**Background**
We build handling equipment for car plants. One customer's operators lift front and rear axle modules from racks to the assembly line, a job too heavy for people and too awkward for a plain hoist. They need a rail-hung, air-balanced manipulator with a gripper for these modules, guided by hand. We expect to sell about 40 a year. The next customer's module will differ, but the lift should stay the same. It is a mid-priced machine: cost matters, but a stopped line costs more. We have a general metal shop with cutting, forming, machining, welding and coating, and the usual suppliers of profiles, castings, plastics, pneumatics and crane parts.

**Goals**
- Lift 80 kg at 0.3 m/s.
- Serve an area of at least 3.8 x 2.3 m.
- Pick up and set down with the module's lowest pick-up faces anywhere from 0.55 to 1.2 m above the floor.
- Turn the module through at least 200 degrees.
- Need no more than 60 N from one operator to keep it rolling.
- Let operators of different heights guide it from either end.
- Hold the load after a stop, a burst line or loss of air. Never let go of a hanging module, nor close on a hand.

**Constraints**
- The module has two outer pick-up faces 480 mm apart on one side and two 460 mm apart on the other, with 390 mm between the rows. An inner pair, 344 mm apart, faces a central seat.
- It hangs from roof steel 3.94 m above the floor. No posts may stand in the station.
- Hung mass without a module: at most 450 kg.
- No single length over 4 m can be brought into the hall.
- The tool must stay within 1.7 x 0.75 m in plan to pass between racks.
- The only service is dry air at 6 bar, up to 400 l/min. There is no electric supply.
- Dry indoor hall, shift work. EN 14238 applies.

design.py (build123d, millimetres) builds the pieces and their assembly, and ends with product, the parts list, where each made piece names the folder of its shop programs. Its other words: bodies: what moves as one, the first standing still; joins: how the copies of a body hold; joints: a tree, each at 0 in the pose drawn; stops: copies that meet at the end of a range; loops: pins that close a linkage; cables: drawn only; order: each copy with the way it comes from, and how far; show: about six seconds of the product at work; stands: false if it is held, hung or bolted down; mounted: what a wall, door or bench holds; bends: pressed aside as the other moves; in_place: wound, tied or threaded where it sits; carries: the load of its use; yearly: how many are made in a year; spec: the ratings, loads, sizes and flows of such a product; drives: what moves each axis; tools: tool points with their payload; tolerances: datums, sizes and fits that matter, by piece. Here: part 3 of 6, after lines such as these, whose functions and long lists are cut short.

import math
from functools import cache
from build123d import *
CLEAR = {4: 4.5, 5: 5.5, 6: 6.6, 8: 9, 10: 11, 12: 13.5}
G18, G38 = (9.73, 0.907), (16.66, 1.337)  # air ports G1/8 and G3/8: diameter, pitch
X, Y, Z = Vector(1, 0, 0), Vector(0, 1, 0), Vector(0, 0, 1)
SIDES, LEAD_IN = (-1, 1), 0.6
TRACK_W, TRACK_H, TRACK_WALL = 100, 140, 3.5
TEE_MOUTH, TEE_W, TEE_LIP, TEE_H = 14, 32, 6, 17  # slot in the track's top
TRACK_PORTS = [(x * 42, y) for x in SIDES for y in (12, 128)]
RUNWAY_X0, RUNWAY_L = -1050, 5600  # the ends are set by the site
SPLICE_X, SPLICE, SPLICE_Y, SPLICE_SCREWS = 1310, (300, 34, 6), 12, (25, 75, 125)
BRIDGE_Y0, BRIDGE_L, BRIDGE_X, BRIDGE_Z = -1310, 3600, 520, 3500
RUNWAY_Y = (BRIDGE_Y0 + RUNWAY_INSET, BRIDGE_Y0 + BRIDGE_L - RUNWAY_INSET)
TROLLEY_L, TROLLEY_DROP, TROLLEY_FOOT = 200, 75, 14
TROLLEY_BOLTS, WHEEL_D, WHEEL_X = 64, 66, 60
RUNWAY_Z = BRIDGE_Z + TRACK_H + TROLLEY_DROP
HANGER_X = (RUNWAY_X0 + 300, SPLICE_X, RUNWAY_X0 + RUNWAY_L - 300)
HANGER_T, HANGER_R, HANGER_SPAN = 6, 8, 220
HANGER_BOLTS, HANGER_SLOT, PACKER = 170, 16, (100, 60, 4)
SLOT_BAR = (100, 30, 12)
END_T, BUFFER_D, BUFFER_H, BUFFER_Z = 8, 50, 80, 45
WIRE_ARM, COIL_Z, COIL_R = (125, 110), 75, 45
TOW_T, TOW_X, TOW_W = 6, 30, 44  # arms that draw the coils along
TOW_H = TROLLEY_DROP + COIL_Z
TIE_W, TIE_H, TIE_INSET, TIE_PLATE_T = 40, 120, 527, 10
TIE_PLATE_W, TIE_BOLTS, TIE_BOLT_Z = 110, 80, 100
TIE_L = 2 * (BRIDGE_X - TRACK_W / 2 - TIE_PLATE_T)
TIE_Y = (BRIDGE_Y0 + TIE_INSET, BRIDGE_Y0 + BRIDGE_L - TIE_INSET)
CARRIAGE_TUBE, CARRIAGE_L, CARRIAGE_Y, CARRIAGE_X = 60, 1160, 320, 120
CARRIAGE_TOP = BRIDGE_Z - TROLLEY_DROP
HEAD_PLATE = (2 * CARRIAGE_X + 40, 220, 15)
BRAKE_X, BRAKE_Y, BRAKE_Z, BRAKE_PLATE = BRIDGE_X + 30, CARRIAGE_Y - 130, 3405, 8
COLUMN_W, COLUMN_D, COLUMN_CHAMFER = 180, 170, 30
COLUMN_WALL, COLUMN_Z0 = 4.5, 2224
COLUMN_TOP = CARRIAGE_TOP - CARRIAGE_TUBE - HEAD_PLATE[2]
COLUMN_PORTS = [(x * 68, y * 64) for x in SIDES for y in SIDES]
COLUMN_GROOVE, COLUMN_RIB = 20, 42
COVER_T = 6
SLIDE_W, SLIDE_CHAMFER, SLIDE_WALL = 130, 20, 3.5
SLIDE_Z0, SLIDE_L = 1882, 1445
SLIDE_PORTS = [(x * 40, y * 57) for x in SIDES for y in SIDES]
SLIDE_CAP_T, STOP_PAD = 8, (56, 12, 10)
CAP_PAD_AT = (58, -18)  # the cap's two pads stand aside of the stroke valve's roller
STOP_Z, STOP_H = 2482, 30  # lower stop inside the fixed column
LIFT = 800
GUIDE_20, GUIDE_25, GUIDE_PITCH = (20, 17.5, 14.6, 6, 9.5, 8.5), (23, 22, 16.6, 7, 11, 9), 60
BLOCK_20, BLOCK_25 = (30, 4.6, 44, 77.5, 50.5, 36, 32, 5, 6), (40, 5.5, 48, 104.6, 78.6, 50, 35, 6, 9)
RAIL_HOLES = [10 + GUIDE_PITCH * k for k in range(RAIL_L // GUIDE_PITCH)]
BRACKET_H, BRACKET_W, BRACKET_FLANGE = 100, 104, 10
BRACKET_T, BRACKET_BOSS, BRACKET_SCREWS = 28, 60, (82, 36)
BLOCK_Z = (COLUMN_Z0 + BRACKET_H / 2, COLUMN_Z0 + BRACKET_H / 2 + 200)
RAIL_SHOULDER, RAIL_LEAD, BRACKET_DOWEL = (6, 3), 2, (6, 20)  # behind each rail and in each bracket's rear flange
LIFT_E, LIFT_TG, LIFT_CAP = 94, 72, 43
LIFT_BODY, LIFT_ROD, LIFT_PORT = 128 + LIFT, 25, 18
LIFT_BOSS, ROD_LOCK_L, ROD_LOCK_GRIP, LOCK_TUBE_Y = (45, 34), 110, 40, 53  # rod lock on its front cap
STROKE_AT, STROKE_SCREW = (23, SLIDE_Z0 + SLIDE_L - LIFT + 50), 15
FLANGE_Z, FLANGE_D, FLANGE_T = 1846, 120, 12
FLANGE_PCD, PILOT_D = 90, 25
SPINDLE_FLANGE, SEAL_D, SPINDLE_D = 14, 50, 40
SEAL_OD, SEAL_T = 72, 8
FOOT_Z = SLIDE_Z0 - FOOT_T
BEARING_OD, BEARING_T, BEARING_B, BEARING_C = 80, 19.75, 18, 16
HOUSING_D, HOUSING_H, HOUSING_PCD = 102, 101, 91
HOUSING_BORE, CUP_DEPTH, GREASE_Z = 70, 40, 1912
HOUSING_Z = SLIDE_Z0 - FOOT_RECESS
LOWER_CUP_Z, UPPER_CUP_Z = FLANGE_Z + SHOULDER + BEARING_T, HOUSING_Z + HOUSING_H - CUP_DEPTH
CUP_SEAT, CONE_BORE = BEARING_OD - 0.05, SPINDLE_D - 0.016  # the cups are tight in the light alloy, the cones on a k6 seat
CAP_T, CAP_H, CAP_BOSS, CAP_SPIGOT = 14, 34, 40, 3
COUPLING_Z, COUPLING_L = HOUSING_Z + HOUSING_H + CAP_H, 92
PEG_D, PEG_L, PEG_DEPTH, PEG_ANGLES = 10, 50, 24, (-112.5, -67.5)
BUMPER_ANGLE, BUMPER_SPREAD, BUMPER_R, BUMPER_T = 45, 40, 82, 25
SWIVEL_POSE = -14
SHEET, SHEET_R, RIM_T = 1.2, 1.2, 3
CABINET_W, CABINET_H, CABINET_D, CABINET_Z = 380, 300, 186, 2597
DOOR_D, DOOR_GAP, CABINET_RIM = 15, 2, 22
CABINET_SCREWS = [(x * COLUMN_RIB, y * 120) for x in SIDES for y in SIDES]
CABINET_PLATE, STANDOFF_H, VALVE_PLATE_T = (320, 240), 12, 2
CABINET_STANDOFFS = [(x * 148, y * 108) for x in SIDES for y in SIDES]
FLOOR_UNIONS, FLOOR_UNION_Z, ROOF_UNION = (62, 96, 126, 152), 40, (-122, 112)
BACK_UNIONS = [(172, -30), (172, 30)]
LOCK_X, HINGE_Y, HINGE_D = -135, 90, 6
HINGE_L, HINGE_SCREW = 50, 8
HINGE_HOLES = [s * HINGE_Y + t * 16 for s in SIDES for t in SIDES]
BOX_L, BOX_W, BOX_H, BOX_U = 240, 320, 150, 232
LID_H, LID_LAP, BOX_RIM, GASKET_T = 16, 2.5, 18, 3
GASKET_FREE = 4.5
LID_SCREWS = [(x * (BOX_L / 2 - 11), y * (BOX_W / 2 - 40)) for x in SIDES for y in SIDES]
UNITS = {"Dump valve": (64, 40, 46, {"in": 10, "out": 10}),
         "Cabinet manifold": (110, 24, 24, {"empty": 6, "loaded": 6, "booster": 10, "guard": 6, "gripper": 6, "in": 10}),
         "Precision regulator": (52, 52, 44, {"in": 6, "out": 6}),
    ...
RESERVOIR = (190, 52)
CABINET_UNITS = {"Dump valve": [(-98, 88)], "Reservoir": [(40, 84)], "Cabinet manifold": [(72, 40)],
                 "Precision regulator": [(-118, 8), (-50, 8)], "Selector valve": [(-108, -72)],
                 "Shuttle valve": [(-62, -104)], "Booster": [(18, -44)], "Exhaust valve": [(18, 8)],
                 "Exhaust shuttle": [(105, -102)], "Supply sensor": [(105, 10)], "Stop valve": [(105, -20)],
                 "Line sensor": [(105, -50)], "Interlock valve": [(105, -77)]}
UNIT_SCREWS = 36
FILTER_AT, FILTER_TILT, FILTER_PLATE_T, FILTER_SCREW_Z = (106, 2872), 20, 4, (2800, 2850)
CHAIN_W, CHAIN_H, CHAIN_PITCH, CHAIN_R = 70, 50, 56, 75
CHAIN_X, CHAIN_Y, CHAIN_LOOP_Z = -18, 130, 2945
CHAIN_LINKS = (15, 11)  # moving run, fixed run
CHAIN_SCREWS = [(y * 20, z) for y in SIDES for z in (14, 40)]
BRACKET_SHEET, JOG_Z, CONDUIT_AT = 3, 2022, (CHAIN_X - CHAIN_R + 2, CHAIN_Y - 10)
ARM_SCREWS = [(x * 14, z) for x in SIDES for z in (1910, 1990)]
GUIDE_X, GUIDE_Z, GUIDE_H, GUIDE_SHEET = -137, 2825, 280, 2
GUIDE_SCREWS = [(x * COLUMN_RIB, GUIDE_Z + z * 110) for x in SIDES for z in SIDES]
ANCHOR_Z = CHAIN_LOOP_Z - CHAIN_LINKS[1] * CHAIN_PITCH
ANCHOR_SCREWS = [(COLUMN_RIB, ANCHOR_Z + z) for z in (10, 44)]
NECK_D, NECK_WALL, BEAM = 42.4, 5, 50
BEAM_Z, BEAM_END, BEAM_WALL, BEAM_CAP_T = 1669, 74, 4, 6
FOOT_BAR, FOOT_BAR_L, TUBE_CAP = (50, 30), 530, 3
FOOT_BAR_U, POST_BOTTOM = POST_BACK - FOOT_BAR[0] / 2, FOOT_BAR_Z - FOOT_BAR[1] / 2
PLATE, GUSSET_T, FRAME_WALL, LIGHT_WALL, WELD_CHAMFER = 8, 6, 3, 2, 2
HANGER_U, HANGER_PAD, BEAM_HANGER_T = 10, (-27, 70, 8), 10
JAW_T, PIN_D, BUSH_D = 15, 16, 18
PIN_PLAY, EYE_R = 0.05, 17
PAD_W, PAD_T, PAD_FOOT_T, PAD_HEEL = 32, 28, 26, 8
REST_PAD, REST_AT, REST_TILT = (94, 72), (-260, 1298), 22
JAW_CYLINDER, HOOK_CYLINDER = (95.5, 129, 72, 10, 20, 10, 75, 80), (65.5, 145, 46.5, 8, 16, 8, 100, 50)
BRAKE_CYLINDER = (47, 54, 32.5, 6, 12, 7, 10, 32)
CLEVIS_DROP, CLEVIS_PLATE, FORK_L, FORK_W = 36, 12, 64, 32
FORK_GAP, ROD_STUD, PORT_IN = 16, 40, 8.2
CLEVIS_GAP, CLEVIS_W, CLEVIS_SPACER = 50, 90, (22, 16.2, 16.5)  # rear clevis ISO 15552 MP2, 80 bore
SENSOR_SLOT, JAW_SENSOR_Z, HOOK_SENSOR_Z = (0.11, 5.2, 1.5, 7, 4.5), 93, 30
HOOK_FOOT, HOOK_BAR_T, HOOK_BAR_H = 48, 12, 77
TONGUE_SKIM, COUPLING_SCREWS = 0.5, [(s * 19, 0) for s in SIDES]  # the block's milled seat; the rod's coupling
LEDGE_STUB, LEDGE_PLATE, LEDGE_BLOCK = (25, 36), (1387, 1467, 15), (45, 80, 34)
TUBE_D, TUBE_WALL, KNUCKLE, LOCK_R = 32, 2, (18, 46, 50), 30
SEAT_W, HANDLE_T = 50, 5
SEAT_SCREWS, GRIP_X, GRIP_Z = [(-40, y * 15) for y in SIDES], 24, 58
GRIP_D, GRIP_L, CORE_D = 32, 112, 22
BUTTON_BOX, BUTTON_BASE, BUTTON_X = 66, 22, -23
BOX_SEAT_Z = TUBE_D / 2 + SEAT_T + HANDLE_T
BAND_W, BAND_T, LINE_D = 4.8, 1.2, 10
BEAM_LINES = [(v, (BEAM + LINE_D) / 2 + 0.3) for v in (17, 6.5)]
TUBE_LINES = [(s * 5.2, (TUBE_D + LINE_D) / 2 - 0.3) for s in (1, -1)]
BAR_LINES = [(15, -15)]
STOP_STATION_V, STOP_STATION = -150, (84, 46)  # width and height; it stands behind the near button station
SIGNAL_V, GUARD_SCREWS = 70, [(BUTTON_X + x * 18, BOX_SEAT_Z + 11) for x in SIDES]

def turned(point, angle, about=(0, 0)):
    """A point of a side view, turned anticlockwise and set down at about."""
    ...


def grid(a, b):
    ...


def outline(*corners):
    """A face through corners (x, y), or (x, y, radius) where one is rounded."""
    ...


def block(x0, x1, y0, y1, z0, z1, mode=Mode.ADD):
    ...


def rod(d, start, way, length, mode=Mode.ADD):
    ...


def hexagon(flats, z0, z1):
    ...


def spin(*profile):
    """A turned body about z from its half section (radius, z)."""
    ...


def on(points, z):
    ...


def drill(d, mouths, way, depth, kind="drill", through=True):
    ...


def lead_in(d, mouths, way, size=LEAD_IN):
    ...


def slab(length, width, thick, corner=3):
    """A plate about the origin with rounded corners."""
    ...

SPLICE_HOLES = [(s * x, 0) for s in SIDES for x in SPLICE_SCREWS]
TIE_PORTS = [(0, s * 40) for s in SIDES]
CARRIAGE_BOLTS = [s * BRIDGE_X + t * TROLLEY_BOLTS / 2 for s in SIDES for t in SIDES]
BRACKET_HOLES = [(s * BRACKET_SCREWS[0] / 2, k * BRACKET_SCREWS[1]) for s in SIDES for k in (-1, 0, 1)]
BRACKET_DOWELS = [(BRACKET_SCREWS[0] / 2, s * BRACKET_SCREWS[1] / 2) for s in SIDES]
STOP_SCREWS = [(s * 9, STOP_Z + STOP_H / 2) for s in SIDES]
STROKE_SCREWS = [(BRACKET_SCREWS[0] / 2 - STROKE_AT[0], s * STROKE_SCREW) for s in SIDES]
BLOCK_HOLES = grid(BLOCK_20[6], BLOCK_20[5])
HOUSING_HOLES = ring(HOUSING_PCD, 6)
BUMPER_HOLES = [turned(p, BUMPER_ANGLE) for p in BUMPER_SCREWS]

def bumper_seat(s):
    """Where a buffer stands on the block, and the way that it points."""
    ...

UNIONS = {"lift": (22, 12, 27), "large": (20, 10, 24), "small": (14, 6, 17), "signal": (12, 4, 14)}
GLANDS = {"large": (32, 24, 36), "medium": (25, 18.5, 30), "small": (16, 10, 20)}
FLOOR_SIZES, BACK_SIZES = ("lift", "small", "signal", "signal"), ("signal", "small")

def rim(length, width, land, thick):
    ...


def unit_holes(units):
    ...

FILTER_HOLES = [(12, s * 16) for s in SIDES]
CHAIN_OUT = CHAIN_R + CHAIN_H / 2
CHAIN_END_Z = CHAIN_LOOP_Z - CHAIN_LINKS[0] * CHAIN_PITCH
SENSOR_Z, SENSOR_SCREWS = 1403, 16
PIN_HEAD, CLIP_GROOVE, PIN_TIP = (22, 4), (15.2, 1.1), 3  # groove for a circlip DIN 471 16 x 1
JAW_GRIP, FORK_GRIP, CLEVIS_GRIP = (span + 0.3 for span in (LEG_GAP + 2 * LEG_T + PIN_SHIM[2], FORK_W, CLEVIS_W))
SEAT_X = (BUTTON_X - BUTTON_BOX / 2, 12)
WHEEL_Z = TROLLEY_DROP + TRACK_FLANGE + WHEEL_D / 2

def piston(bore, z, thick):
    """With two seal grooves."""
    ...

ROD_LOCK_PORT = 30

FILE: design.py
@cache
def make_rod_lock():
    """Springs clamp the rod both ways, and air frees it. It lies on the cylinder's front face, z = 0."""
    screws = grid(LIFT_TG, LIFT_TG)
    with BuildPart() as lock:
        slab(LIFT_E, LIFT_E, ROD_LOCK_L, 13)
        block(-6, 6, LIFT_E / 2, LOCK_TUBE_Y + 5, ROD_LOCK_PORT + 12, ROD_LOCK_PORT + 26)
        push_in(4, (0, LOCK_TUBE_Y, ROD_LOCK_PORT + 12), -Z, 12)
        rod(LIFT_BOSS[0] + 0.2, (0, 0, 0), Z, LIFT_BOSS[1] + 1, Mode.SUBTRACT)
        rod(LIFT_ROD + 0.4, (0, 0, 0), Z, ROD_LOCK_L, Mode.SUBTRACT)
        drill(CLEAR[10], on(screws, 0), Z, ROD_LOCK_GRIP)
        drill(17, on(screws, ROD_LOCK_L), -Z, ROD_LOCK_L - ROD_LOCK_GRIP)
    return lock.part


ROD_SHOULDER = COLUMN_TOP - COUPLING_Z - COUPLING_L - 10


@cache
def make_lift_rod():
    with BuildPart() as shaft:
        piston(80, LIFT_CAP + 0.1, LIFT_BODY - 2 * LIFT_CAP - LIFT - 0.2)
        rod(LIFT_ROD, (0, 0, LIFT_CAP + 1), Z, ROD_SHOULDER - LIFT_CAP - 1)
        rod(20, (0, 0, ROD_SHOULDER), Z, 40)
        rod(LIFT_ROD - 8, (0, 0, 2 * LIFT_CAP), Z, ROD_SHOULDER - 3 * LIFT_CAP, Mode.SUBTRACT)
    return shaft.part


@cache
def make_floating_joint():
    with BuildPart() as joint:
        rod(20, (0, 0, 0), -Z, 28)
        hexagon(30, 0, 12)
        spin((0, 12), (22, 12), (25, 15), (25, 55), (18, 62), (0, 62))
        hexagon(30, 62, COUPLING_L)
        rod(20, (0, 0, COUPLING_L), -Z, 32, Mode.SUBTRACT)
    return joint.part


COUPLING_FLANGE = 6


@cache
def make_rod_coupling():
    """Its stem goes through the hook bar into the rod, and floats 1 mm and 2 degrees each way in the housing."""
    with BuildPart() as coupling:
        slab(52, 26, COUPLING_FLANGE, 6)
        spin((0, 0), (12, 0), (12, 22, 2), (0, 22))
        rod(14, (0, 0, 0), -Z, HOOK_BAR_T)
        rod(10, (0, 0, -HOOK_BAR_T), -Z, 14)
        drill(CLEAR[6], on(COUPLING_SCREWS, 0), Z, COUPLING_FLANGE)
    return coupling.part


@cache
def make_compact_cylinder(size):
    """Its rear face lies on z = 0, the rod comes out at +z and the ports face -y."""
    side, length, apart, thread, rod_d, _, _, bore = size
    cap, (off, mouth, lips, wide, deep) = 2 * PORT_IN, SENSOR_SLOT
    with BuildPart() as body:
        with BuildSketch():
            RectangleRounded(side, side, 0.1 * side)
            for inset, size in ((0, (2 * lips, mouth)), ((lips + deep) / 2, (deep - lips, wide))):  # sensor slots on three sides
                with Locations(*[Rot(0, 0, 90 * k) * Pos(side / 2 - inset, s * off * side) for k in range(3) for s in SIDES]):
                    Rectangle(*size, mode=Mode.SUBTRACT)
        extrude(amount=length)
        rod(bore, (0, 0, cap), Z, length - 2 * cap, Mode.SUBTRACT)
        rod(rod_d + 0.2, (0, 0, cap), Z, length, Mode.SUBTRACT)
        drill(thread, on(grid(apart, apart), 0), Z, 2 * thread)
        drill(thread, on(grid(apart, apart), length), -Z, 2 * thread)
        for z, way in ((PORT_IN, Z), (length - PORT_IN, -Z)):
            drill(G18[0], [(0, -side / 2, z)], Y, 7.5)
            drill(4, [(0, -side / 2, z)], Y, (side - bore) / 2 + 6)
            drill(4, [(0, 4 - bore / 2, z)], way, PORT_IN + 1)
    return body.part


@cache
def make_compact_rod(size, thread, stud=0):
    """Drawn in."""
    _, length, _, _, rod_d, shoulder, stroke, bore = size
    cap, top = 2 * PORT_IN, length + shoulder
    with BuildPart() as shaft:
        piston(bore, cap + 0.1, length - 2 * cap - stroke - 0.2)
        rod(rod_d, (0, 0, cap + 1), Z, top - cap - 1)
        for s in SIDES:
            block(s * 0.42 * rod_d, s * rod_d, -rod_d, rod_d, length + 1, top, Mode.SUBTRACT)
        if stud:
            rod(thread, (0, 0, top), Z, stud)
        else:
            rod(thread, (0, 0, top), -Z, 1.6 * thread, Mode.SUBTRACT)
    return shaft.part


def fork_ears(reach, width=FORK_W):
    """Two ears about a pin along x through the origin, reaching along z."""
    with BuildSketch(Plane.YZ) as ear:
        Circle(FORK_W / 2)
        with Locations((0, reach / 2)):
            Rectangle(FORK_W, abs(reach))
        Circle(PIN_D / 2, mode=Mode.SUBTRACT)
    extrude(ear.sketch, width / 2, both=True)
    for s in SIDES:
        lead_in(PIN_D, [(s * width / 2, 0, 0)], -s * X)


@cache
def make_rear_clevis():
    side, apart, face = JAW_CYLINDER[0] - 2, JAW_CYLINDER[2], CLEVIS_DROP - CLEVIS_PLATE
    with BuildPart() as clevis:
        fork_ears(face, CLEVIS_W)
        block(-CLEVIS_GAP / 2, CLEVIS_GAP / 2, -FORK_W, FORK_W, -FORK_W, face, Mode.SUBTRACT)
        with BuildSketch(Plane.XY.offset(face)):
            RectangleRounded(side, side, 9)
        extrude(amount=CLEVIS_PLATE)
        drill(CLEAR[10], on(grid(apart, apart), face), Z, CLEVIS_PLATE)
    return clevis.part


@cache
def make_rear_pin():
    """Sold with the rear clevis; it has a circlip's groove at each end."""
    r, groove, inner = (PIN_D - PIN_PLAY) / 2, CLIP_GROOVE[0] / 2, CLEVIS_GRIP / 2
    outer = inner + CLIP_GROOVE[1]
    half = [(r, inner), (groove, inner), (groove, outer), (r, outer), (r, outer + PIN_TIP - 1), (r - 1, outer + PIN_TIP),
            (0, outer + PIN_TIP)]
    with BuildPart() as pin:
        spin(*half, *[(x, -z) for x, z in half[::-1]])
    return pin.part


@cache
def make_rod_fork():
    """ISO 8140, M16 x 1.5."""
    with BuildPart() as fork:
        fork_ears(-42)
        rod(26, (0, 0, -42), -Z, FORK_L - 42)
        block(-FORK_GAP / 2, FORK_GAP / 2, -FORK_W, FORK_W, -FORK_L / 2, FORK_W, Mode.SUBTRACT)
        rod(16, (0, 0, -FORK_L), Z, FORK_L / 2, Mode.SUBTRACT)
    return fork.part


# Raceway's and rollers' angles, their apex, rollers' distance from it, their number
BEARING_CONE = (13.86, 11.99, -131, 144.4, 17)


@cache
def make_bearing_cup():
    slope, apex = math.tan(math.radians(BEARING_CONE[0])), BEARING_CONE[2]
    with BuildPart() as cup:
        spin((0.04 - apex * slope, 0), (BEARING_OD / 2, 0, 1.5), (BEARING_OD / 2, BEARING_C),
             (0.04 + (BEARING_C - apex) * slope, BEARING_C))
    return cup.part


@cache
def make_bearing_cone():
    race, lean, apex, middle, count = BEARING_CONE
    taper, slope, long = math.tan(math.radians(race - lean)), math.tan(math.radians(2 * lean - race)), 12
    low, high, bore = 4.1, 16.3, CONE_BORE / 2
    r_low, r_high, face = (low - apex) * slope + 0.3, (high - apex) * slope + 0.3, BEARING_T - BEARING_B
    with BuildPart() as cone:
        spin((bore, face), (r_low + 1, face), (r_low, low), (r_high, high), (r_high + 3.3, high + 1), (r_high + 3.3, BEARING_T),
             (bore, BEARING_T, 1.5))
        with Locations(*[Rot(0, 0, 360 * k / count) * Pos(0, 0, apex) * Rot(0, lean, 0) * Pos(0, 0, middle)
                         for k in range(count)]):
            Cone((middle - long / 2) * taper, (middle + long / 2) * taper, long)
    return cone.part


@cache
def make_shaft_nut():
    with BuildPart() as nut:
        spin((SPINDLE_D / 2, 0), (25, 0), (29, 2.5), (29, 9), (25, 9), (25, 12), (SPINDLE_D / 2, 12))
        with PolarLocations(29, 4):
            Box(5, 6, 30, mode=Mode.SUBTRACT)
    return nut.part


@cache
def make_shaft_seal():
    r, lip = SEAL_OD / 2, SEAL_D / 2
    with BuildPart() as seal:
        spin((lip + 1.5, 0), (r, 0), (r, SEAL_T), (r - 2, SEAL_T), (r - 2, 2), (lip + 3, 2), (lip + 3, 6.5), (lip + 1, 6.5),
             (lip, 5.5), (lip, 4.5))
    return seal.part


@cache
def make_grease_nipple():
    with BuildPart() as nipple:
        rod(6, (0, 0, 0), -Z, 5.5)
        hexagon(7, 0, 4)
        spin((0, 4), (2.2, 4), (2.2, 6.5), (3.2, 8), (3.2, 9.5), (2, 11), (0, 11))
    return nipple.part


def push_in(tube, start, way, length):
    """A push-in port: its collar ends at length, and the tube goes 10 in."""
    rod(tube + 6, start, way, length - 2)
    rod(tube + 4, start, way, length)
    rod(tube + 0.1, Vector(start) + Vector(way) * length, -Vector(way), min(10, length), Mode.SUBTRACT)


ELBOW = (16, 20, 27)  # the tube's height, the collar's reach, and the height of the pilot tube


@cache
def make_elbow(tube, body=13, pilot=True):
    """Banjo fitting G1/8, whose tubes leave along x."""
    top = ELBOW[2] + 6 if pilot else ELBOW[0] + 8
    with BuildPart() as elbow:
        rod(G18[0], (0, 0, 0), -Z, 6)
        hexagon(13, 0, 6)
        rod(body, (0, 0, 6), Z, top - 6)
        push_in(tube, (0, 0, ELBOW[0]), X, ELBOW[1])
        if pilot:
            push_in(4, (0, 0, ELBOW[2]), X, ELBOW[1])
            rod(8, (0, 0, top), Z, 3)  # the throttle's screw, or the vent's button
        rod(4, (0, 0, -6), Z, ELBOW[0] + 8, Mode.SUBTRACT)
        rod(3, (0, 0, ELBOW[0]), X, ELBOW[1], Mode.SUBTRACT)
    return elbow.part


# Height, reach along y, tube: the lift line, the pilot, and the pilot's twin for the rod lock
BLOCKING_PORTS = ((34, 34, 12), (58, 26, 6), (58, -26, 4))


@cache
def make_blocking_valve():
    """Shut both ways without its pilot; the screw on top vents the cylinder for service."""
    (line_z, line_reach, _), *_ = BLOCKING_PORTS
    with BuildPart() as valve:
        rod(G38[0], (0, 0, 0), -Z, 10)
        hexagon(22, 0, 20)
        rod(28, (0, 0, 20), Z, 50)
        rod(10, (0, 0, 70), Z, 6)
        for z, reach, tube in BLOCKING_PORTS:
            push_in(tube, (0, 0, z), Y * math.copysign(1, reach), abs(reach))
        rod(11, (0, 0, -10), Z, line_z + 16, Mode.SUBTRACT)
        rod(10, (0, 0, line_z), Y, line_reach, Mode.SUBTRACT)
    return valve.part


STROKE_T, STROKE_L = 18, 44


@cache
def make_stroke_valve():
    """Roller plunger valve, drawn pressed. It lies on z = 0, and its ports face up and down."""
    reach, roller = (COLUMN_W - SLIDE_W) / 2 - 0.05, 12
    with BuildPart() as valve:
        block(-12, 26, -STROKE_L / 2, STROKE_L / 2, 0, STROKE_T)
        rod(12, (0, 0, 0), -Z, reach - roller / 2 + 2)
        rod(roller, (-2, 0, roller / 2 - reach), X, 4)
        for s in SIDES:
            push_in(4, (0, s * STROKE_L / 2, STROKE_T / 2), s * Y, 10)
        drill(CLEAR[5], on(STROKE_SCREWS, 0), Z, STROKE_T)
    return valve.part


SENSOR_H, SENSOR_PORTS, SENSOR_SET_L = 10, (32.5, 43.5), 12


@cache
def make_clamp_sensor():
    """A valve that the piston's magnet opens. Its foot lies along x in a sensor slot, and its ports face -y."""
    _, mouth, lips, wide, deep = SENSOR_SLOT
    with BuildPart() as sensor:
        block(-12, 50, 0.2 - wide / 2, wide / 2 - 0.2, 0.2 - deep, -lips)
        block(-12, 50, 0.1 - mouth / 2, mouth / 2 - 0.1, -lips, 1)
        block(-12, 12, -6, 6, 0.1, SENSOR_H)
        block(26, 50, -6, 6, 0.1, SENSOR_H + 1)
        for x in SENSOR_PORTS:
            push_in(4, (x, -4, SENSOR_H / 2 + 0.5), -Y, 10)
        drill(4, [(0, 0, SENSOR_H)], -Z, SENSOR_H + deep)
    return sensor.part


@cache
def make_silencer():
    with BuildPart() as silencer:
        rod(G38[0], (0, 0, 0), -Z, 9)
        hexagon(19, 0, 6)
        spin((0, 6), (8.5, 6), (6.5, 32), (0, 32))
        rod(10, (0, 0, -9), Z, 34, Mode.SUBTRACT)
    return silencer.part


UNION_OUT, UNION_IN, GLAND_IN, NUT_H = 12, 14, 9, 5


@cache
def make_union(size):
    thread, tube, flats = UNIONS[size]
    with BuildPart() as union:
        rod(thread, (0, 0, 0), -Z, UNION_IN)
        hexagon(flats, 0, 5)
        rod(tube + 4, (0, 0, 5), Z, UNION_OUT - 5)
        rod(tube + 0.2, (0, 0, -UNION_IN), Z, UNION_IN + UNION_OUT, Mode.SUBTRACT)
    return union.part


@cache
def make_gland(size):
    thread, conduit, flats = GLANDS[size]
    with BuildPart() as gland:
        rod(thread, (0, 0, 0), -Z, GLAND_IN)
        hexagon(flats, 0, 6)
        spin((0, 6), (flats / 2 - 1, 6), (flats / 2 - 1, 22, 3), (0, 22))
        rod(conduit + 0.2, (0, 0, -GLAND_IN), Z, GLAND_IN + 22, Mode.SUBTRACT)
    return gland.part


PORT_H = 12


def unit_ports(unit):
    """Where the push-in ports stand along a unit's top."""
    length, _, _, ports = UNITS[unit]
    pitch = min(24, (length - 18) / (len(ports) - 1))
    return {name: (k - (len(ports) - 1) / 2) * pitch for k, name in enumerate(ports)}


def unit_feet():
    drill(4, [(s * UNIT_SCREWS / 2, 0, 0) for s in SIDES], Z, 8)


@cache
def make_valve(unit):
    length, width, high, tubes = UNITS[unit]
    with BuildPart() as valve:
        slab(length - 8, width, high, 2)
        block(-length / 2, length / 2, 2 - width / 2, width / 2 - 2, 2, high - 2)  # end caps
        for name, x in unit_ports(unit).items():
            if tubes[name]:
                push_in(tubes[name], (x, 0, high), Z, PORT_H)
            else:
                drill(G38[0], [(x, 0, high)], -Z, 11)
        unit_feet()
    return valve.part


@cache
def make_regulator(unit):
    """A block with its ports on top, a diaphragm bonnet along y and a knob."""
    length, width, high, tubes = UNITS[unit]
    with BuildPart() as regulator:
        slab(length, width, high, 4)
        add(Solid.make_cone(high / 2 - 1, high / 4, 16, Plane((0, -width / 2, high / 2), z_dir=-Y)))
        rod(high / 2, (0, -width / 2 - 16, high / 2), -Y, 10)
        for name, x in unit_ports(unit).items():
            push_in(tubes[name], (x, 0, high), Z, PORT_H)
        unit_feet()
    return regulator.part


RESERVOIR_PORTS = [(s * 70, 0) for s in SIDES]


@cache
def make_reservoir():
    length, d = RESERVOIR
    with BuildPart() as tank:
        block(-28, 28, -12, 12, 0, 14)
        revolve(Pos(0, 0, d / 2 + 8) * outline((-length / 2, 0), (length / 2, 0), (length / 2, d / 2, 14),
                                               (-length / 2, d / 2, 14)), Axis((0, 0, d / 2 + 8), X))
        for x, y in RESERVOIR_PORTS:
            push_in(10, (x, y, d + 6), Z, PORT_H + 2)
        revolve(Pos(0, 0, d / 2 + 8) * outline((2 - length / 2, 0), (length / 2 - 2, 0), (length / 2 - 2, d / 2 - 2, 12),
                                               (2 - length / 2, d / 2 - 2, 12)), Axis((0, 0, d / 2 + 8), X), mode=Mode.SUBTRACT)
        unit_feet()
    return tank.part


FILTER_AXIS, FILTER_PORTS = 46, ((-66, 62), (-70, 18))


@cache
def make_filter_regulator():
    """Its back lies on z = 0 and its axis along y: bonnet above, bowl below, gauge in front."""
    with BuildPart() as unit:
        slab(74, 56, 2 * FILTER_AXIS - 4, 5)
        bonnet = [(0, -92), (12, -92), (12, -82), (31, -78, 6), (31, -28), (36, 0), (36, 28), (44, 34), (44, 124, 8), (24, 140),
                  (24, 160, 3), (0, 160)]
        revolve(Pos(0, 0, FILTER_AXIS) * outline(*bonnet), Axis((0, 0, FILTER_AXIS), Y))
        block(-26, 26, -15, 15, FILTER_AXIS, 2 * FILTER_AXIS + 4)
        block(-20, 8, -10, 10, 2 * FILTER_AXIS + 3, 2 * FILTER_AXIS + 4, Mode.SUBTRACT)
        for x, y in FILTER_PORTS:
            push_in(10, (-30, y, FILTER_AXIS), -X, -30 - x)
        drill(6, on(FILTER_HOLES, 0), Z, 12)
    return unit.part


@cache
def make_chain_part(s):
    """Of the drag chain, about its bend's centre: -1 is the run that goes with the slide, 1 the fixed run and the bend."""
    wall, bar, count, a = 6, 4, CHAIN_LINKS[s > 0], CHAIN_H / 2
    run = count * CHAIN_PITCH
    links = [Pos(s * CHAIN_R, -(k + 0.5) * CHAIN_PITCH) for k in range(count)] + [Rot(0, 0, 45 * (k + 0.5)) * Pos(CHAIN_R, 0)
            for k in range(4 * (s > 0))]
    notched = [(x, y - k * CHAIN_PITCH) for k in range(1, count) for x, y in ((a, 1.5), (a - 5, 1.5), (a - 5, -1.5), (a, -1.5))]
    flank = [(a, 0), *notched, (a, -run)]
    with BuildSketch() as band:
        if s > 0:
            Circle(CHAIN_OUT)
            Circle(CHAIN_R - a, mode=Mode.SUBTRACT)
            Rectangle(2 * CHAIN_OUT, CHAIN_OUT, align=(Align.CENTER, Align.MIN), mode=Mode.INTERSECT)
        Polygon(*[(s * CHAIN_R - x, y) for x, y in flank], *[(s * CHAIN_R + x, y) for x, y in flank[::-1]], align=None)
    with BuildSketch() as bars:
        with Locations(*[link * Pos(t * (a - bar / 2 - 1), 0) for link in links for t in SIDES]):
            Rectangle(bar, 34)
        with Locations((s * (CHAIN_OUT - 4), 26 - run)):  # end plate
            Rectangle(8, 52)
    with BuildPart() as chain:
        add([extrude(Plane.XZ.offset(t * CHAIN_W / 2) * band.sketch, wall, dir=t * Y, mode=Mode.PRIVATE) for t in SIDES]
            + [extrude(Plane.XZ.offset(CHAIN_W / 2 - wall) * bars.sketch, CHAIN_W - 2 * wall, dir=Y, mode=Mode.PRIVATE)])
        drill(5, [(s * CHAIN_OUT, y, z - run) for y, z in CHAIN_SCREWS], -s * X, 8)
    return chain.part


@cache
def make_door_seal():
    # 22 high when free, so the shut door squeezes it by 28%; drawn squeezed
    with BuildPart() as seal:
        rim(CABINET_W - 18, CABINET_H - 18, 8, DOOR_D + DOOR_GAP - SHEET)
    return seal.part


@cache
def make_box_gasket():
    """Drawn free; the lid, screwed down on its four standoffs, squeezes it by a third."""
    with BuildPart() as gasket:
        rim(BOX_L - 2 * SHEET, BOX_W - 2 * SHEET, BOX_RIM, GASKET_FREE)
        drill(8, on(LID_SCREWS, GASKET_FREE), -Z, GASKET_FREE)
    return gasket.part


LOCK_BACK = DOOR_D + DOOR_GAP + RIM_T


@cache
def make_door_lock():
    with BuildPart() as lock:
        slab(28, 28, 4, 3)
        rod(22, (0, 0, 0), -Z, 15)
        rod(12, (0, 0, 0), -Z, LOCK_BACK)
        block(-4, 4, -4, 4, -LOCK_BACK - 3.5, 0)
        rod(14, (0, 0, 4), -Z, 7, Mode.SUBTRACT)
        rod(6, (0, 0, -3), Z, 6)
        drill(5, [(0, 0, -LOCK_BACK - 3.5)], Z, 10)
    return lock.part


@cache
def make_lock_cam():
    with BuildPart() as cam:
        extrude(outline((10, -9, 4), (10, 9, 4), (-40, 9, 4), (-40, -9, 4)), 4, dir=Z)
        block(-4.05, 4.05, -4.05, 4.05, 0, 4, Mode.SUBTRACT)
    return cam.part


@cache
def make_hinge_leaf(side):
    """It lies on z = 0 and its pin runs along y; side -1 has the pin and the outer knuckles."""
    third, pin = HINGE_L / 6, (0, -HINGE_L / 2, HINGE_D / 2)
    with BuildPart() as leaf:
        block(side * 3.3, side * 14, -HINGE_L / 2, HINGE_L / 2, 0, 2)
        for y0, y1 in ([(-HINGE_L / 2, -third - 0.1), (third + 0.1, HINGE_L / 2)] if side < 0 else [(-third, third)]):
            rod(HINGE_D, (0, y0, HINGE_D / 2), Y, y1 - y0)
            block(side, side * 4, y0, y1, 0, 2)
        rod(3 if side < 0 else 3.1, pin, Y, HINGE_L, Mode.ADD if side < 0 else Mode.SUBTRACT)
        drill(4.5, [(side * HINGE_SCREW, y - HINGE_Y, 0) for y in HINGE_HOLES[2:]], Z, 2)
    return leaf.part


SENSOR_T, PLUNGER_X, PLUNGER_PROUD = 16, 24, 4


@cache
def make_part_sensor():
    """Plunger valve beside the ledge block: the plunger points up along y, the ports along -x."""
    # It switches after 3 of its 6 mm, so only when the part lies within 1 mm of the ledge
    tip = LEDGE_PLATE[0] + LEDGE_BLOCK[2] + PLUNGER_PROUD - SENSOR_Z
    with BuildPart() as valve:
        block(-7, PLUNGER_X + 8, -14, 14, 0, SENSOR_T)
        rod(10, (PLUNGER_X, 14, SENSOR_T / 2), Y, 2)
        rod(6, (PLUNGER_X, 14, SENSOR_T / 2), Y, tip - 14)
        for s in SIDES:
            push_in(4, (-7, s * SENSOR_SCREWS / 2, SENSOR_T / 2), -X, 10)
        drill(CLEAR[4], [(0, s * SENSOR_SCREWS / 2, 0) for s in SIDES], Z, SENSOR_T)
    return valve.part


BUTTON_TOP, BUTTONS = 66, [(0, s * 15) for s in SIDES]
STATION_PORTS = [(-BUTTON_BOX / 2, k * 14, 11) for k in (-1, 0, 1)]  # the supply and two signals, 4 mm each
BOX_SCREWS = [(x - BUTTON_X, y) for x, y in SEAT_SCREWS]
BOX_SIDE_SCREWS = [(x - BUTTON_X, z - BOX_SEAT_Z) for x, z in GUARD_SCREWS]


@cache
def make_button_base():
    with BuildPart() as base:
        slab(BUTTON_BOX, BUTTON_BOX, BUTTON_BASE, 5)
        block(-25, 25, -24, 24, 9, BUTTON_BASE, Mode.SUBTRACT)
        for x, y in BUTTONS:  # the two valves
            block(x - 12, x + 12, y - 8, y + 8, 9, BUTTON_TOP - 20)
        for spot in STATION_PORTS:
            push_in(4, spot, -X, 10)
        drill(5, on(BOX_SCREWS, 0), Z, 8)
        for s in SIDES:
            drill(4, [(x, s * BUTTON_BOX / 2, z) for x, z in BOX_SIDE_SCREWS], -s * Y, 8)
    return base.part


@cache
def make_button_cover():
    a = BUTTON_BOX / 2
    with BuildPart() as cover:
        with BuildSketch(Plane.XY.offset(BUTTON_BASE)):
            RectangleRounded(BUTTON_BOX, BUTTON_BOX, 5)
        extrude(amount=BUTTON_TOP - BUTTON_BASE)
        fillet(cover.faces().sort_by(Axis.Z)[-1].edges(), 3)
        block(3 - a, a - 3, 3 - a, a - 3, BUTTON_BASE, BUTTON_TOP - 3, Mode.SUBTRACT)
        for s in SIDES:  # guards beside the buttons
            extrude(Plane.XZ.offset(s * (a - 1)) * outline((-16, BUTTON_TOP - 4), (a - 4, BUTTON_TOP - 4),
                    (a - 4, BUTTON_TOP + 14, 8), (10, BUTTON_TOP + 12, 8)), 2, dir=s * Y)
        drill(22.5, on(BUTTONS, BUTTON_TOP), -Z, 3)
    return cover.part


@cache
def make_button():
    with BuildPart() as button:
        spin((0, -20), (11.2, -20), (11.2, 0), (14, 0), (14, 5, 1), (11, 5), (11, 6.5, 1), (0, 6.5))
    return button.part


STOP_KNOBS = [(6, s * 21) for s in SIDES]


@cache
def make_stop_station():
    width, high = STOP_STATION
    with BuildPart() as station:
        slab(BUTTON_BOX, width, high, 5)
        fillet(station.faces().sort_by(Axis.Z)[-1].edges(), 3)
        for spot in STATION_PORTS:
            push_in(4, spot, -X, 10)
        drill(22.5, on(STOP_KNOBS, high), -Z, 20)
        drill(5, on(BOX_SCREWS, 0), Z, 12)
    return station.part


@cache
def make_stop_button():
    """A mushroom that latches when struck, and is freed with a key."""
    with BuildPart() as button:
        spin((0, -20), (11.2, -20), (11.2, 0), (14, 0), (14, 12), (19, 12), (19, 20, 4), (7, 23), (0, 23))
        block(-4, 4, -1, 1, 17, 23, Mode.SUBTRACT)
    return button.part


@cache
def make_brake_selector():
    with BuildPart() as knob:
        spin((0, -20), (11.2, -20), (11.2, 0), (14, 0), (14, 8, 1), (0, 8))
        block(-12, 12, -3.5, 3.5, 8, 20)
    return knob.part


SIGNAL_H = 42
# Three rows of supply, shut and release: for the near station, the far station and the gripper box
SIGNAL_PORTS = [[(SEAT_X[0], k * 14, z) for k in (-1, 0, 1)] for z in (8, 21, 34)]


@cache
def make_signal_block():
    """Two-hand valve; it stands on a handle seat, with its ports on the side."""
    with BuildPart() as valve:
        extrude(outline((SEAT_X[0], -SEAT_W / 2, 3), (SEAT_X[1], -SEAT_W / 2, 3), (SEAT_X[1], SEAT_W / 2, 3),
                        (SEAT_X[0], SEAT_W / 2, 3)), SIGNAL_H, dir=Z)
        for row in SIGNAL_PORTS:
            for spot in row:
                push_in(4, spot, -X, 10)
        drill(5, on(SEAT_SCREWS, 0), Z, 12)
    return valve.part


@cache
def make_grip():
    r, bore = GRIP_D / 2, CORE_D / 2 - 0.3
    with BuildPart() as grip:
        spin((bore, 0), (r - 1, 0, 1), (r, 20), (r, GRIP_L, 4), (0, GRIP_L), (0, GRIP_L - 4), (bore, GRIP_L - 4))
    return grip.part


def belt_line(rounds):
    """The face inside a band that is drawn round circles (x, y, radius), which are listed anticlockwise."""
    touches = []
    for (ax, ay, ar), (bx, by, br) in zip(rounds, rounds[1:] + rounds[:1]):
        out = math.degrees(math.atan2(by - ay, bx - ax) - math.acos((ar - br) / math.hypot(bx - ax, by - ay)))
        touches.append((out, turned((ar, 0), out, (ax, ay)), turned((br, 0), out, (bx, by))))
    edges = []
    for (x, y, r), (before, _, arrive), (after, leave, reach) in zip(rounds, touches[-1:] + touches, touches):
        edges += [Edge.make_three_point_arc(arrive, turned((r, 0), before + (after - before) % 360 / 2, (x, y)), leave),
                  Edge.make_line(leave, reach)]
    return Face(Wire(edges))


@cache
def make_cable_tie(kind):
    """Drawn tight round a member and its lines; the head lies toward -x, and the tail is left on."""
    half, lines, head_y, tail = {"beam": (BEAM / 2, BEAM_LINES, 17, 55), "outrigger": (TUBE_D / 2, TUBE_LINES, 0, -26),
                                 "bar": (TUBE_D / 2, BAR_LINES, 0, -10)}[kind]
    corner = 1.5 * BEAM_WALL
    member = [(x * (half - corner), y * (half - corner), corner)
              for x, y in ((-1, 1), (-1, -1), (1, -1), (1, 1))] if kind == "beam" else [(0, 0, half)]
    rounds = member + [(x, y, LINE_D / 2 + 0.3) for x, y in lines]
    with BuildPart() as band:
        for grow, mode in ((BAND_T, Mode.ADD), (0, Mode.SUBTRACT)):
            extrude(belt_line([(x, y, r + grow) for x, y, r in rounds]), BAND_W / 2, both=True, mode=mode)
        block(-half - 6, -half - BAND_T / 2, head_y - 4, head_y + 4, -4, 4)
        block(-half - 3 - BAND_T, -half - 3, head_y, head_y + tail, -BAND_W / 2, BAND_W / 2)
    return band.part


# ---------------------------------------------------------------- where the copies stand

COPIES = {}  # piece: the body and place of each copy
# The assembly's z = 0 lies at the rest pads' heels, not on the shop's floor
LOWEST = turned((PAD_HEEL, PAD_HEEL - REST_PAD[0]), REST_TILT, REST_AT)[1] - PAD_HEEL


def at(origin, z=Z, x=None):
    return Location(Plane(origin, x_dir=x, z_dir=z))


def stand(name, body, *places):
    COPIES.setdefault(name, []).extend((body, place) for place in places)


def places(name):
    return [Pos(0, 0, -LOWEST) * place for _, place in COPIES[name]]


def over(frame, points, z=0, way=Z):
    return [frame * at((x, y, z), way, X) for x, y in points]


TOOL = Rot(0, 0, SWIVEL_POSE)


def side(u, z, v, angle=0):
    """A plate of the gripper's side view: it lies at v and is thick toward the front."""
    return TOOL * at((u, v, z), -Y, X) * Rot(0, 0, angle)


def across(u, v, z):
    """A plate or tube that faces along the gripper, with its y upward."""
    return TOOL * at((u, v, z), X, Y)


def level(u, v, z):
    return TOOL * Pos(u, v, z)


def end_for_end(frame, length):
    return frame * at((0, 0, length), -Z, -X)


def track_ends(body, frame, length, wired):
    stand("Wire end plate" if wired else "End plate", body, frame * Pos(0, 0, -END_T), frame * Pos(0, 0, length))
    stand("End screw", body, *over(frame, TRACK_PORTS, -END_T, -Z), *over(frame, TRACK_PORTS, length + END_T))
    stand("Track buffer", body, frame * Pos(0, BUFFER_Z, 0), frame * at((0, BUFFER_Z, length), -Z))


def trolley(body, frame, guided):
    """Only one rail of each pair guides, so that an error in their gauge can't wedge the trolleys."""
    kind = "Trolley" if guided else "Floating trolley"
    stand(kind + " frame", body, frame)
    stand(kind + " wheels", body, *[frame * at((s * WHEEL_X, 0, WHEEL_Z), Y) for s in SIDES])
    return over(frame, [(0, s * TROLLEY_BOLTS / 2) for s in SIDES], TROLLEY_FOOT)


def fitting(name, body, frame, wall):
    stand(name, body, frame)
    stand(name + " nut", body, frame * at((0, 0, -wall), -Z, X))


def valve_plate(name, body, frame, standoffs, units):
    top = STANDOFF_H + VALVE_PLATE_T
    stand(name, body, frame * Pos(0, 0, STANDOFF_H))
    stand("Standoff", body, *over(frame, standoffs))
    stand("Valve plate screw", body, *over(frame, standoffs, top))
    stand("Valve screw", body, *over(frame, unit_holes(units), STANDOFF_H, -Z))
    for unit, spots in units.items():
        stand(unit, body, *over(frame, spots, top))


def pinned(name, body, frame, grip):
    stand(name, body, frame)
    stand("Circlip", body, frame * Pos(0, 0, -grip - 1.05))


def elbows(body, frame, size, *fittings):
    """The fittings in a cylinder's rear and front port, each with the way that its tubes leave."""
    for z, (name, way) in zip((PORT_IN, size[1] - PORT_IN), fittings):
        stand(name, body, frame * at((0, -size[0] / 2, z), -Y, way))


def clamp_sensor(body, frame):
    stand("Clamp sensor", body, frame)
    stand("Clamp sensor screw", body, frame * Pos(0, 0, SENSOR_SET_L - SENSOR_SLOT[4]))


WORLD = Location()
SLOT_BAR_Z = -TEE_LIP - SLOT_BAR[2]

for y in RUNWAY_Y:
    runway = at((RUNWAY_X0, y, RUNWAY_Z), X, Y)
    stand("Short runway", "runway", runway)
    stand("Runway", "runway", end_for_end(runway, RUNWAY_L))
    track_ends("runway", runway, RUNWAY_L, y < 0)
    for s in SIDES:
        strap = at((SPLICE_X, y + s * TRACK_W / 2, RUNWAY_Z + SPLICE_Y), s * Y, -s * X)
        stand("Splice strap", "runway", strap)
        stand("Splice screw", "runway", *over(strap, SPLICE_HOLES, SPLICE[2]))
    for x in HANGER_X:
        top = Pos(x, y, RUNWAY_Z + TRACK_H)
        stand("Hanger packer", "runway", top)
        stand("Hanger", "runway", top * Pos(0, 0, PACKER[2]))
        stand("Slot bar", "runway", top * Pos(0, 0, SLOT_BAR_Z))
        stand("Hanger bolt", "runway", *over(top, [(s * TROLLEY_BOLTS / 2, 0) for s in SIDES], PACKER[2] + HANGER_T))

for s in SIDES:
    bridge_rail = at((s * BRIDGE_X, BRIDGE_Y0, BRIDGE_Z), Y, -X)
    stand("Bridge rail", "bridge", bridge_rail if s < 0 else end_for_end(bridge_rail, BRIDGE_L))
    track_ends("bridge", bridge_rail, BRIDGE_L, s < 0)
    for y in RUNWAY_Y:
        top = Pos(s * BRIDGE_X, y, BRIDGE_Z + TRACK_H)
        stand("Bridge trolley bolt", "bridge", *trolley("bridge", top, y < 0))
        stand("Slot bar", "bridge", top * Pos(0, 0, SLOT_BAR_Z) * Rot(0, 0, 90))
for y in TIE_Y:
    stand("Bridge tie", "bridge", at((-TIE_L / 2, y, BRIDGE_Z + TRACK_H / 2), X, Y))
    for s in SIDES:
        end, holes = at((s * TIE_L / 2, y, BRIDGE_Z + TRACK_H / 2), s * X,
                        s * Y), [(t * TIE_BOLTS / 2, TIE_BOLT_Z - TRACK_H / 2) for t in SIDES]
        stand("Tie plate", "bridge", end)
        stand("Tie screw", "bridge", *over(end, TIE_PORTS, TIE_PLATE_T))
        stand("Tie bolt", "bridge", *over(end, holes, TIE_PLATE_T + TRACK_W))
        stand("Tie sleeve", "bridge", *over(end, holes, TIE_PLATE_T + TRACK_WALL))
        stand("Tie nut", "bridge", *over(end, holes, 0, -Z))
RUNWAY_WIRE, BRIDGE_WIRE = RUNWAY_Y[0] + WIRE_ARM[0], -BRIDGE_X - WIRE_ARM[0]
TOW_ARM = Pos(BRIDGE_X, RUNWAY_WIRE, BRIDGE_Z + TRACK_H)
TOW_PLATE = at((BRIDGE_WIRE, CARRIAGE_Y - CARRIAGE_TUBE / 2, BRIDGE_Z + COIL_Z), -Y, X)
stand("Tow arm", "bridge", TOW_ARM)
stand("Slot bar", "bridge", TOW_ARM * Pos(0, 0, SLOT_BAR_Z) * Rot(0, 0, 90))
stand("Tow arm bolt", "bridge", *over(TOW_ARM, [(0, s * TROLLEY_BOLTS / 2) for s in SIDES], TOW_T))
stand("Tow plate", "column", TOW_PLATE)

CARRIAGE_Z = CARRIAGE_TOP - CARRIAGE_TUBE / 2
for s in SIDES:
    stand("Carriage beam", "column", at((-CARRIAGE_L / 2, s * CARRIAGE_Y, CARRIAGE_Z), X, Y))
    stand("Carriage tie", "column", at((s * CARRIAGE_X, CARRIAGE_TUBE / 2 - CARRIAGE_Y, CARRIAGE_Z), Y, -X))
    stand("Carriage sleeve", "column", *over(WORLD, [(x, s * CARRIAGE_Y) for x in CARRIAGE_BOLTS],
                                             CARRIAGE_TOP - CARRIAGE_TUBE))
    stand("Tube plug", "column", *[at((t * CARRIAGE_L / 2, s * CARRIAGE_Y, CARRIAGE_Z), t * X, Y) for t in SIDES])
    stand("Carriage nut", "column", *over(WORLD, [(x, s * CARRIAGE_Y) for x in CARRIAGE_BOLTS], CARRIAGE_TOP - CARRIAGE_TUBE,
                                          -Z))
    for t in SIDES:
        stand("Carriage bolt", "column", *trolley("column", at((t * BRIDGE_X, s * CARRIAGE_Y, CARRIAGE_TOP), Z, Y), t < 0))
stand("Head plate", "column", Pos(0, 0, COLUMN_TOP))
stand("Head screw", "column", *over(WORLD, COLUMN_PORTS, COLUMN_TOP + HEAD_PLATE[2]))
stand("Lift cylinder screw", "column", *over(WORLD, grid(LIFT_TG, LIFT_TG), COLUMN_TOP + HEAD_PLATE[2]))
BRAKE = Pos(BRAKE_X, BRAKE_Y, BRAKE_Z + BRAKE_PLATE)
BRAKE_ROD_TOP = BRAKE_CYLINDER[1] + BRAKE_CYLINDER[5]
stand("Brake plate", "column", Pos(BRAKE_X, BRAKE_Y, BRAKE_Z))
stand("Brake rib", "column", at((BRAKE_X - GUSSET_T / 2, CARRIAGE_Y - CARRIAGE_TUBE / 2, BRAKE_Z), X, Y))
stand("Brake cylinder", "column", BRAKE)
stand("Brake screw", "column", *over(BRAKE, grid(BRAKE_CYLINDER[2], BRAKE_CYLINDER[2]), -BRAKE_PLATE, -Z))
stand("Brake rod", "brake", BRAKE)
stand("Brake pad", "brake", BRAKE * Pos(0, 0, BRAKE_ROD_TOP))
elbows("column", BRAKE, BRAKE_CYLINDER, ("Brake elbow", -X))

LIFT_FRAME = at((0, 0, COLUMN_TOP), -Z, X)
stand("Fixed column", "column", Pos(0, 0, COLUMN_Z0))
stand("Column cover", "column", Pos(0, 0, COLUMN_Z0 - COVER_T))
stand("Cover screw", "column", *over(WORLD, COLUMN_PORTS, COLUMN_Z0 - COVER_T, -Z))
stand("Lift cylinder", "column", LIFT_FRAME)
stand("Rod lock", "column", LIFT_FRAME * Pos(0, 0, LIFT_BODY))
stand("Rod lock screw", "column", *over(LIFT_FRAME, grid(LIFT_TG, LIFT_TG), LIFT_BODY + ROD_LOCK_GRIP))
stand("Blocking valve", "column", Pos(LIFT_PORT, 0, COLUMN_TOP))
STROKE = at((COLUMN_W / 2, *STROKE_AT), X, Y)
stand("Stroke valve", "column", STROKE)
stand("Stroke valve screw", "column", *over(STROKE, STROKE_SCREWS, STROKE_T))
stand("Silencer", "column", Pos(-LIFT_PORT, 0, COLUMN_TOP))
stand("Stop block", "column", at((0, COLUMN_D / 2 - COLUMN_WALL, STOP_Z + STOP_H / 2), -Y, X))
stand("Stop screw", "column", *[at((x, COLUMN_D / 2, z), Y) for x, z in STOP_SCREWS])
stand("Stop pad", "column", Pos(0, COLUMN_D / 2 - COLUMN_WALL - STOP_PAD[1] / 2, STOP_Z + STOP_H))
for s in SIDES:
    for z in BLOCK_Z:
        bracket = at((s * COLUMN_W / 2, 0, z), s * X, Y)
        stand("Guide bracket", "column", bracket)
        stand("Lift guide block", "column", at((s * SLIDE_W / 2, 0, z), s * X, Z))
        stand("Guide shim", "column", at((s * (SLIDE_W / 2 + BLOCK_20[0]), 0, z), s * X, s * Y))
        stand("Block screw", "column", *over(bracket, BLOCK_HOLES, BRACKET_T - 8))
        stand("Bracket screw", "column", *over(bracket, BRACKET_HOLES, BRACKET_FLANGE))
        stand("Bracket dowel", "column", *over(bracket, BRACKET_DOWELS, BRACKET_FLANGE - BRACKET_DOWEL[1]))
    rail = at((s * SLIDE_W / 2, 0, SLIDE_Z0), s * X, Z)
    stand("Lift rail", "slide", rail)
    stand("Rail screw", "slide", *over(rail, [(x, 0) for x in RAIL_HOLES], GUIDE_20[1] - GUIDE_20[5]))
    stand("Stop pad", "slide", Pos(s * CAP_PAD_AT[0], s * CAP_PAD_AT[1], SLIDE_Z0 + SLIDE_L + SLIDE_CAP_T) * Rot(0, 0, 90))

stand("Sliding column", "slide", Pos(0, 0, SLIDE_Z0))
stand("Slide cap", "slide", Pos(0, 0, SLIDE_Z0 + SLIDE_L))
stand("Slide cap screw", "slide", *over(WORLD, SLIDE_PORTS, SLIDE_Z0 + SLIDE_L + SLIDE_CAP_T))
stand("Lift rod", "slide", LIFT_FRAME)
stand("Lift rod nut", "slide", Pos(0, 0, COUPLING_Z + COUPLING_L))
stand("Floating joint", "slide", Pos(0, 0, COUPLING_Z))
stand("Foot plate", "slide", Pos(0, 0, FOOT_Z))
stand("Foot screw", "slide", *over(WORLD, SLIDE_PORTS, FOOT_Z + 9, -Z))
stand("Swivel housing", "slide", Pos(0, 0, HOUSING_Z))
stand("Housing screw", "slide", *over(WORLD, HOUSING_HOLES, FOOT_Z + 7, -Z))
stand("Swivel cap", "slide", Pos(0, 0, HOUSING_Z + HOUSING_H))
stand("Swivel cap screw", "slide", *over(WORLD, HOUSING_HOLES, HOUSING_Z + HOUSING_H + CAP_T))
stand("Shaft seal", "slide", Pos(0, 0, FOOT_Z + 4))
stand("Grease nipple", "slide", at((0, -HOUSING_D / 2, GREASE_Z), -Y))
BUMPER = Pos(0, 0, FOOT_Z - BUMPER_T) * Rot(0, 0, BUMPER_ANGLE)
stand("Bumper block", "slide", BUMPER)
stand("Bumper screw", "slide", *over(WORLD, BUMPER_HOLES, SLIDE_Z0))
stand("Swivel buffer", "slide", *[BUMPER * at(*bumper_seat(s)) for s in SIDES])
for bearing in (at((0, 0, LOWER_CUP_Z), -Z, X), Pos(0, 0, UPPER_CUP_Z)):
    stand("Bearing cup", "slide", bearing)
    stand("Bearing cone", "gripper", bearing)
stand("Spindle", "gripper", level(0, 0, FLANGE_Z))
stand("Spindle nut", "gripper", Pos(0, 0, UPPER_CUP_Z + BEARING_T))
stand("Stop peg", "gripper", *[TOOL * Rot(0, 0, angle) * at((FLANGE_D / 2 - PEG_DEPTH, 0, FLANGE_Z + SPINDLE_FLANGE / 2), X)
                               for angle in PEG_ANGLES])
stand("Flange dowel", "gripper", level(FLANGE_PCD / 2, 0, FLANGE_Z - 10))

CABINET = at((0, -COLUMN_D / 2, CABINET_Z), -Y, X)
DOOR_Z = CABINET_D + DOOR_GAP + DOOR_D
LOCK = CABINET * Pos(LOCK_X, 0, DOOR_Z)
stand("Cabinet", "column", CABINET)
stand("Cabinet screw", "column", *over(CABINET, CABINET_SCREWS, SHEET))
stand("Cabinet rim", "column", CABINET * Pos(0, 0, CABINET_D - RIM_T))
stand("Cabinet door", "column", CABINET * at((0, 0, DOOR_Z), -Z, X))
stand("Door seal", "column", CABINET * Pos(0, 0, CABINET_D))
fitting("Door lock", "column", LOCK, SHEET)
stand("Lock cam", "column", LOCK * Pos(0, 0, -LOCK_BACK - 4))
stand("Lock screw", "column", LOCK * at((0, 0, -LOCK_BACK - 4), -Z))
for s in SIDES:
    hinge = CABINET * at((CABINET_W / 2, s * HINGE_Y, CABINET_D + DOOR_GAP / 2), X, Z)
    stand("Hinge frame leaf", "column", hinge)
    stand("Hinge door leaf", "column", hinge)
    stand("Hinge screw", "column", *over(hinge, [(t * HINGE_SCREW, y - HINGE_Y) for t in SIDES for y in HINGE_HOLES[2:]], 2))
valve_plate("Cabinet plate", "column", CABINET, CABINET_STANDOFFS, CABINET_UNITS)
stand("Silencer", "column", COPIES["Exhaust valve"][0][1] * Pos(0, 0, UNITS["Exhaust valve"][2]))
fitting("Large union", "column", CABINET * at((ROOF_UNION[0], CABINET_H / 2, ROOF_UNION[1]), Y, X), SHEET)
for x, size in zip(FLOOR_UNIONS, FLOOR_SIZES):
    fitting(size.title() + " union", "column", CABINET * at((x, -CABINET_H / 2, FLOOR_UNION_Z), -Y, Z), SHEET)
for (x, y), size in zip(BACK_UNIONS, BACK_SIZES):
    fitting(size.title() + " union", "column", CABINET * at((x, y, 0), -Z, Y), SHEET)
# The shop's air comes in here
fitting("Large union", "runway", at((RUNWAY_X0 - END_T, RUNWAY_WIRE, RUNWAY_Z + COIL_Z), -X, Y), END_T)
fitting("Large union", "bridge", TOW_ARM * at((TOW_X, 0, TOW_H), -X, Y), TOW_T)
fitting("Large union", "bridge", at((BRIDGE_WIRE, BRIDGE_Y0 - END_T, BRIDGE_Z + COIL_Z), -Y, X), END_T)
fitting("Large union", "column", TOW_PLATE * Pos(0, 0, TOW_T), TOW_T)
FILTER_PLATE = at((FILTER_AT[0], -COLUMN_D / 2, FILTER_AT[1]), -Y, X)
FILTER = FILTER_PLATE * Pos(0, 0, FILTER_PLATE_T) * Rot(0, 0, FILTER_TILT)
stand("Filter plate", "column", FILTER_PLATE)
stand("Filter regulator", "column", FILTER)
stand("Filter screw", "column", *over(FILTER, FILTER_HOLES, -FILTER_PLATE_T, -Z))
stand("Filter plate screw", "column", *[at((COLUMN_RIB, -COLUMN_D / 2 - FILTER_PLATE_T, z), -Y) for z in FILTER_SCREW_Z])

CHAIN = Pos(CHAIN_X, CHAIN_Y, CHAIN_LOOP_Z)
stand("Chain fixed run", "column", CHAIN)
stand("Chain moving run", "slide", CHAIN)
stand("Chain guide", "column", at((0, COLUMN_D / 2, GUIDE_Z), Y, X))
stand("Chain anchor", "column", at((0, COLUMN_D / 2, ANCHOR_Z + 27), Y, X))
stand("Chain arm", "slide", Pos(0, 0, JOG_Z))
stand("Chain bracket screw", "column", *[at((x, COLUMN_D / 2 + GUIDE_SHEET, z), Y) for x, z in GUIDE_SCREWS],
      *[at((x, COLUMN_D / 2 + BRACKET_SHEET, z), Y) for x, z in ANCHOR_SCREWS])
stand("Chain bracket screw", "slide", *[at((x, SLIDE_W / 2 + BRACKET_SHEET, z), Y) for x, z in ARM_SCREWS])
for s, body, end in ((-1, "slide", CHAIN_END_Z), (1, "column", ANCHOR_Z)):
    stand("Chain screw", body, *[at((CHAIN_X + s * (CHAIN_OUT + BRACKET_SHEET), CHAIN_Y + y, end + z), s * X)
                                 for y, z in CHAIN_SCREWS])
fitting("Medium gland", "slide", at((*CONDUIT_AT, JOG_Z), -Z, X), BRACKET_SHEET)

FOOT_BAR_TOP = POST_BOTTOM + FOOT_BAR[1]
PAD_Z = BEAM_Z - BEAM / 2 - HANGER_PAD[2]
stand("Neck flange", "gripper", level(0, 0, FLANGE_Z - FLANGE_T))
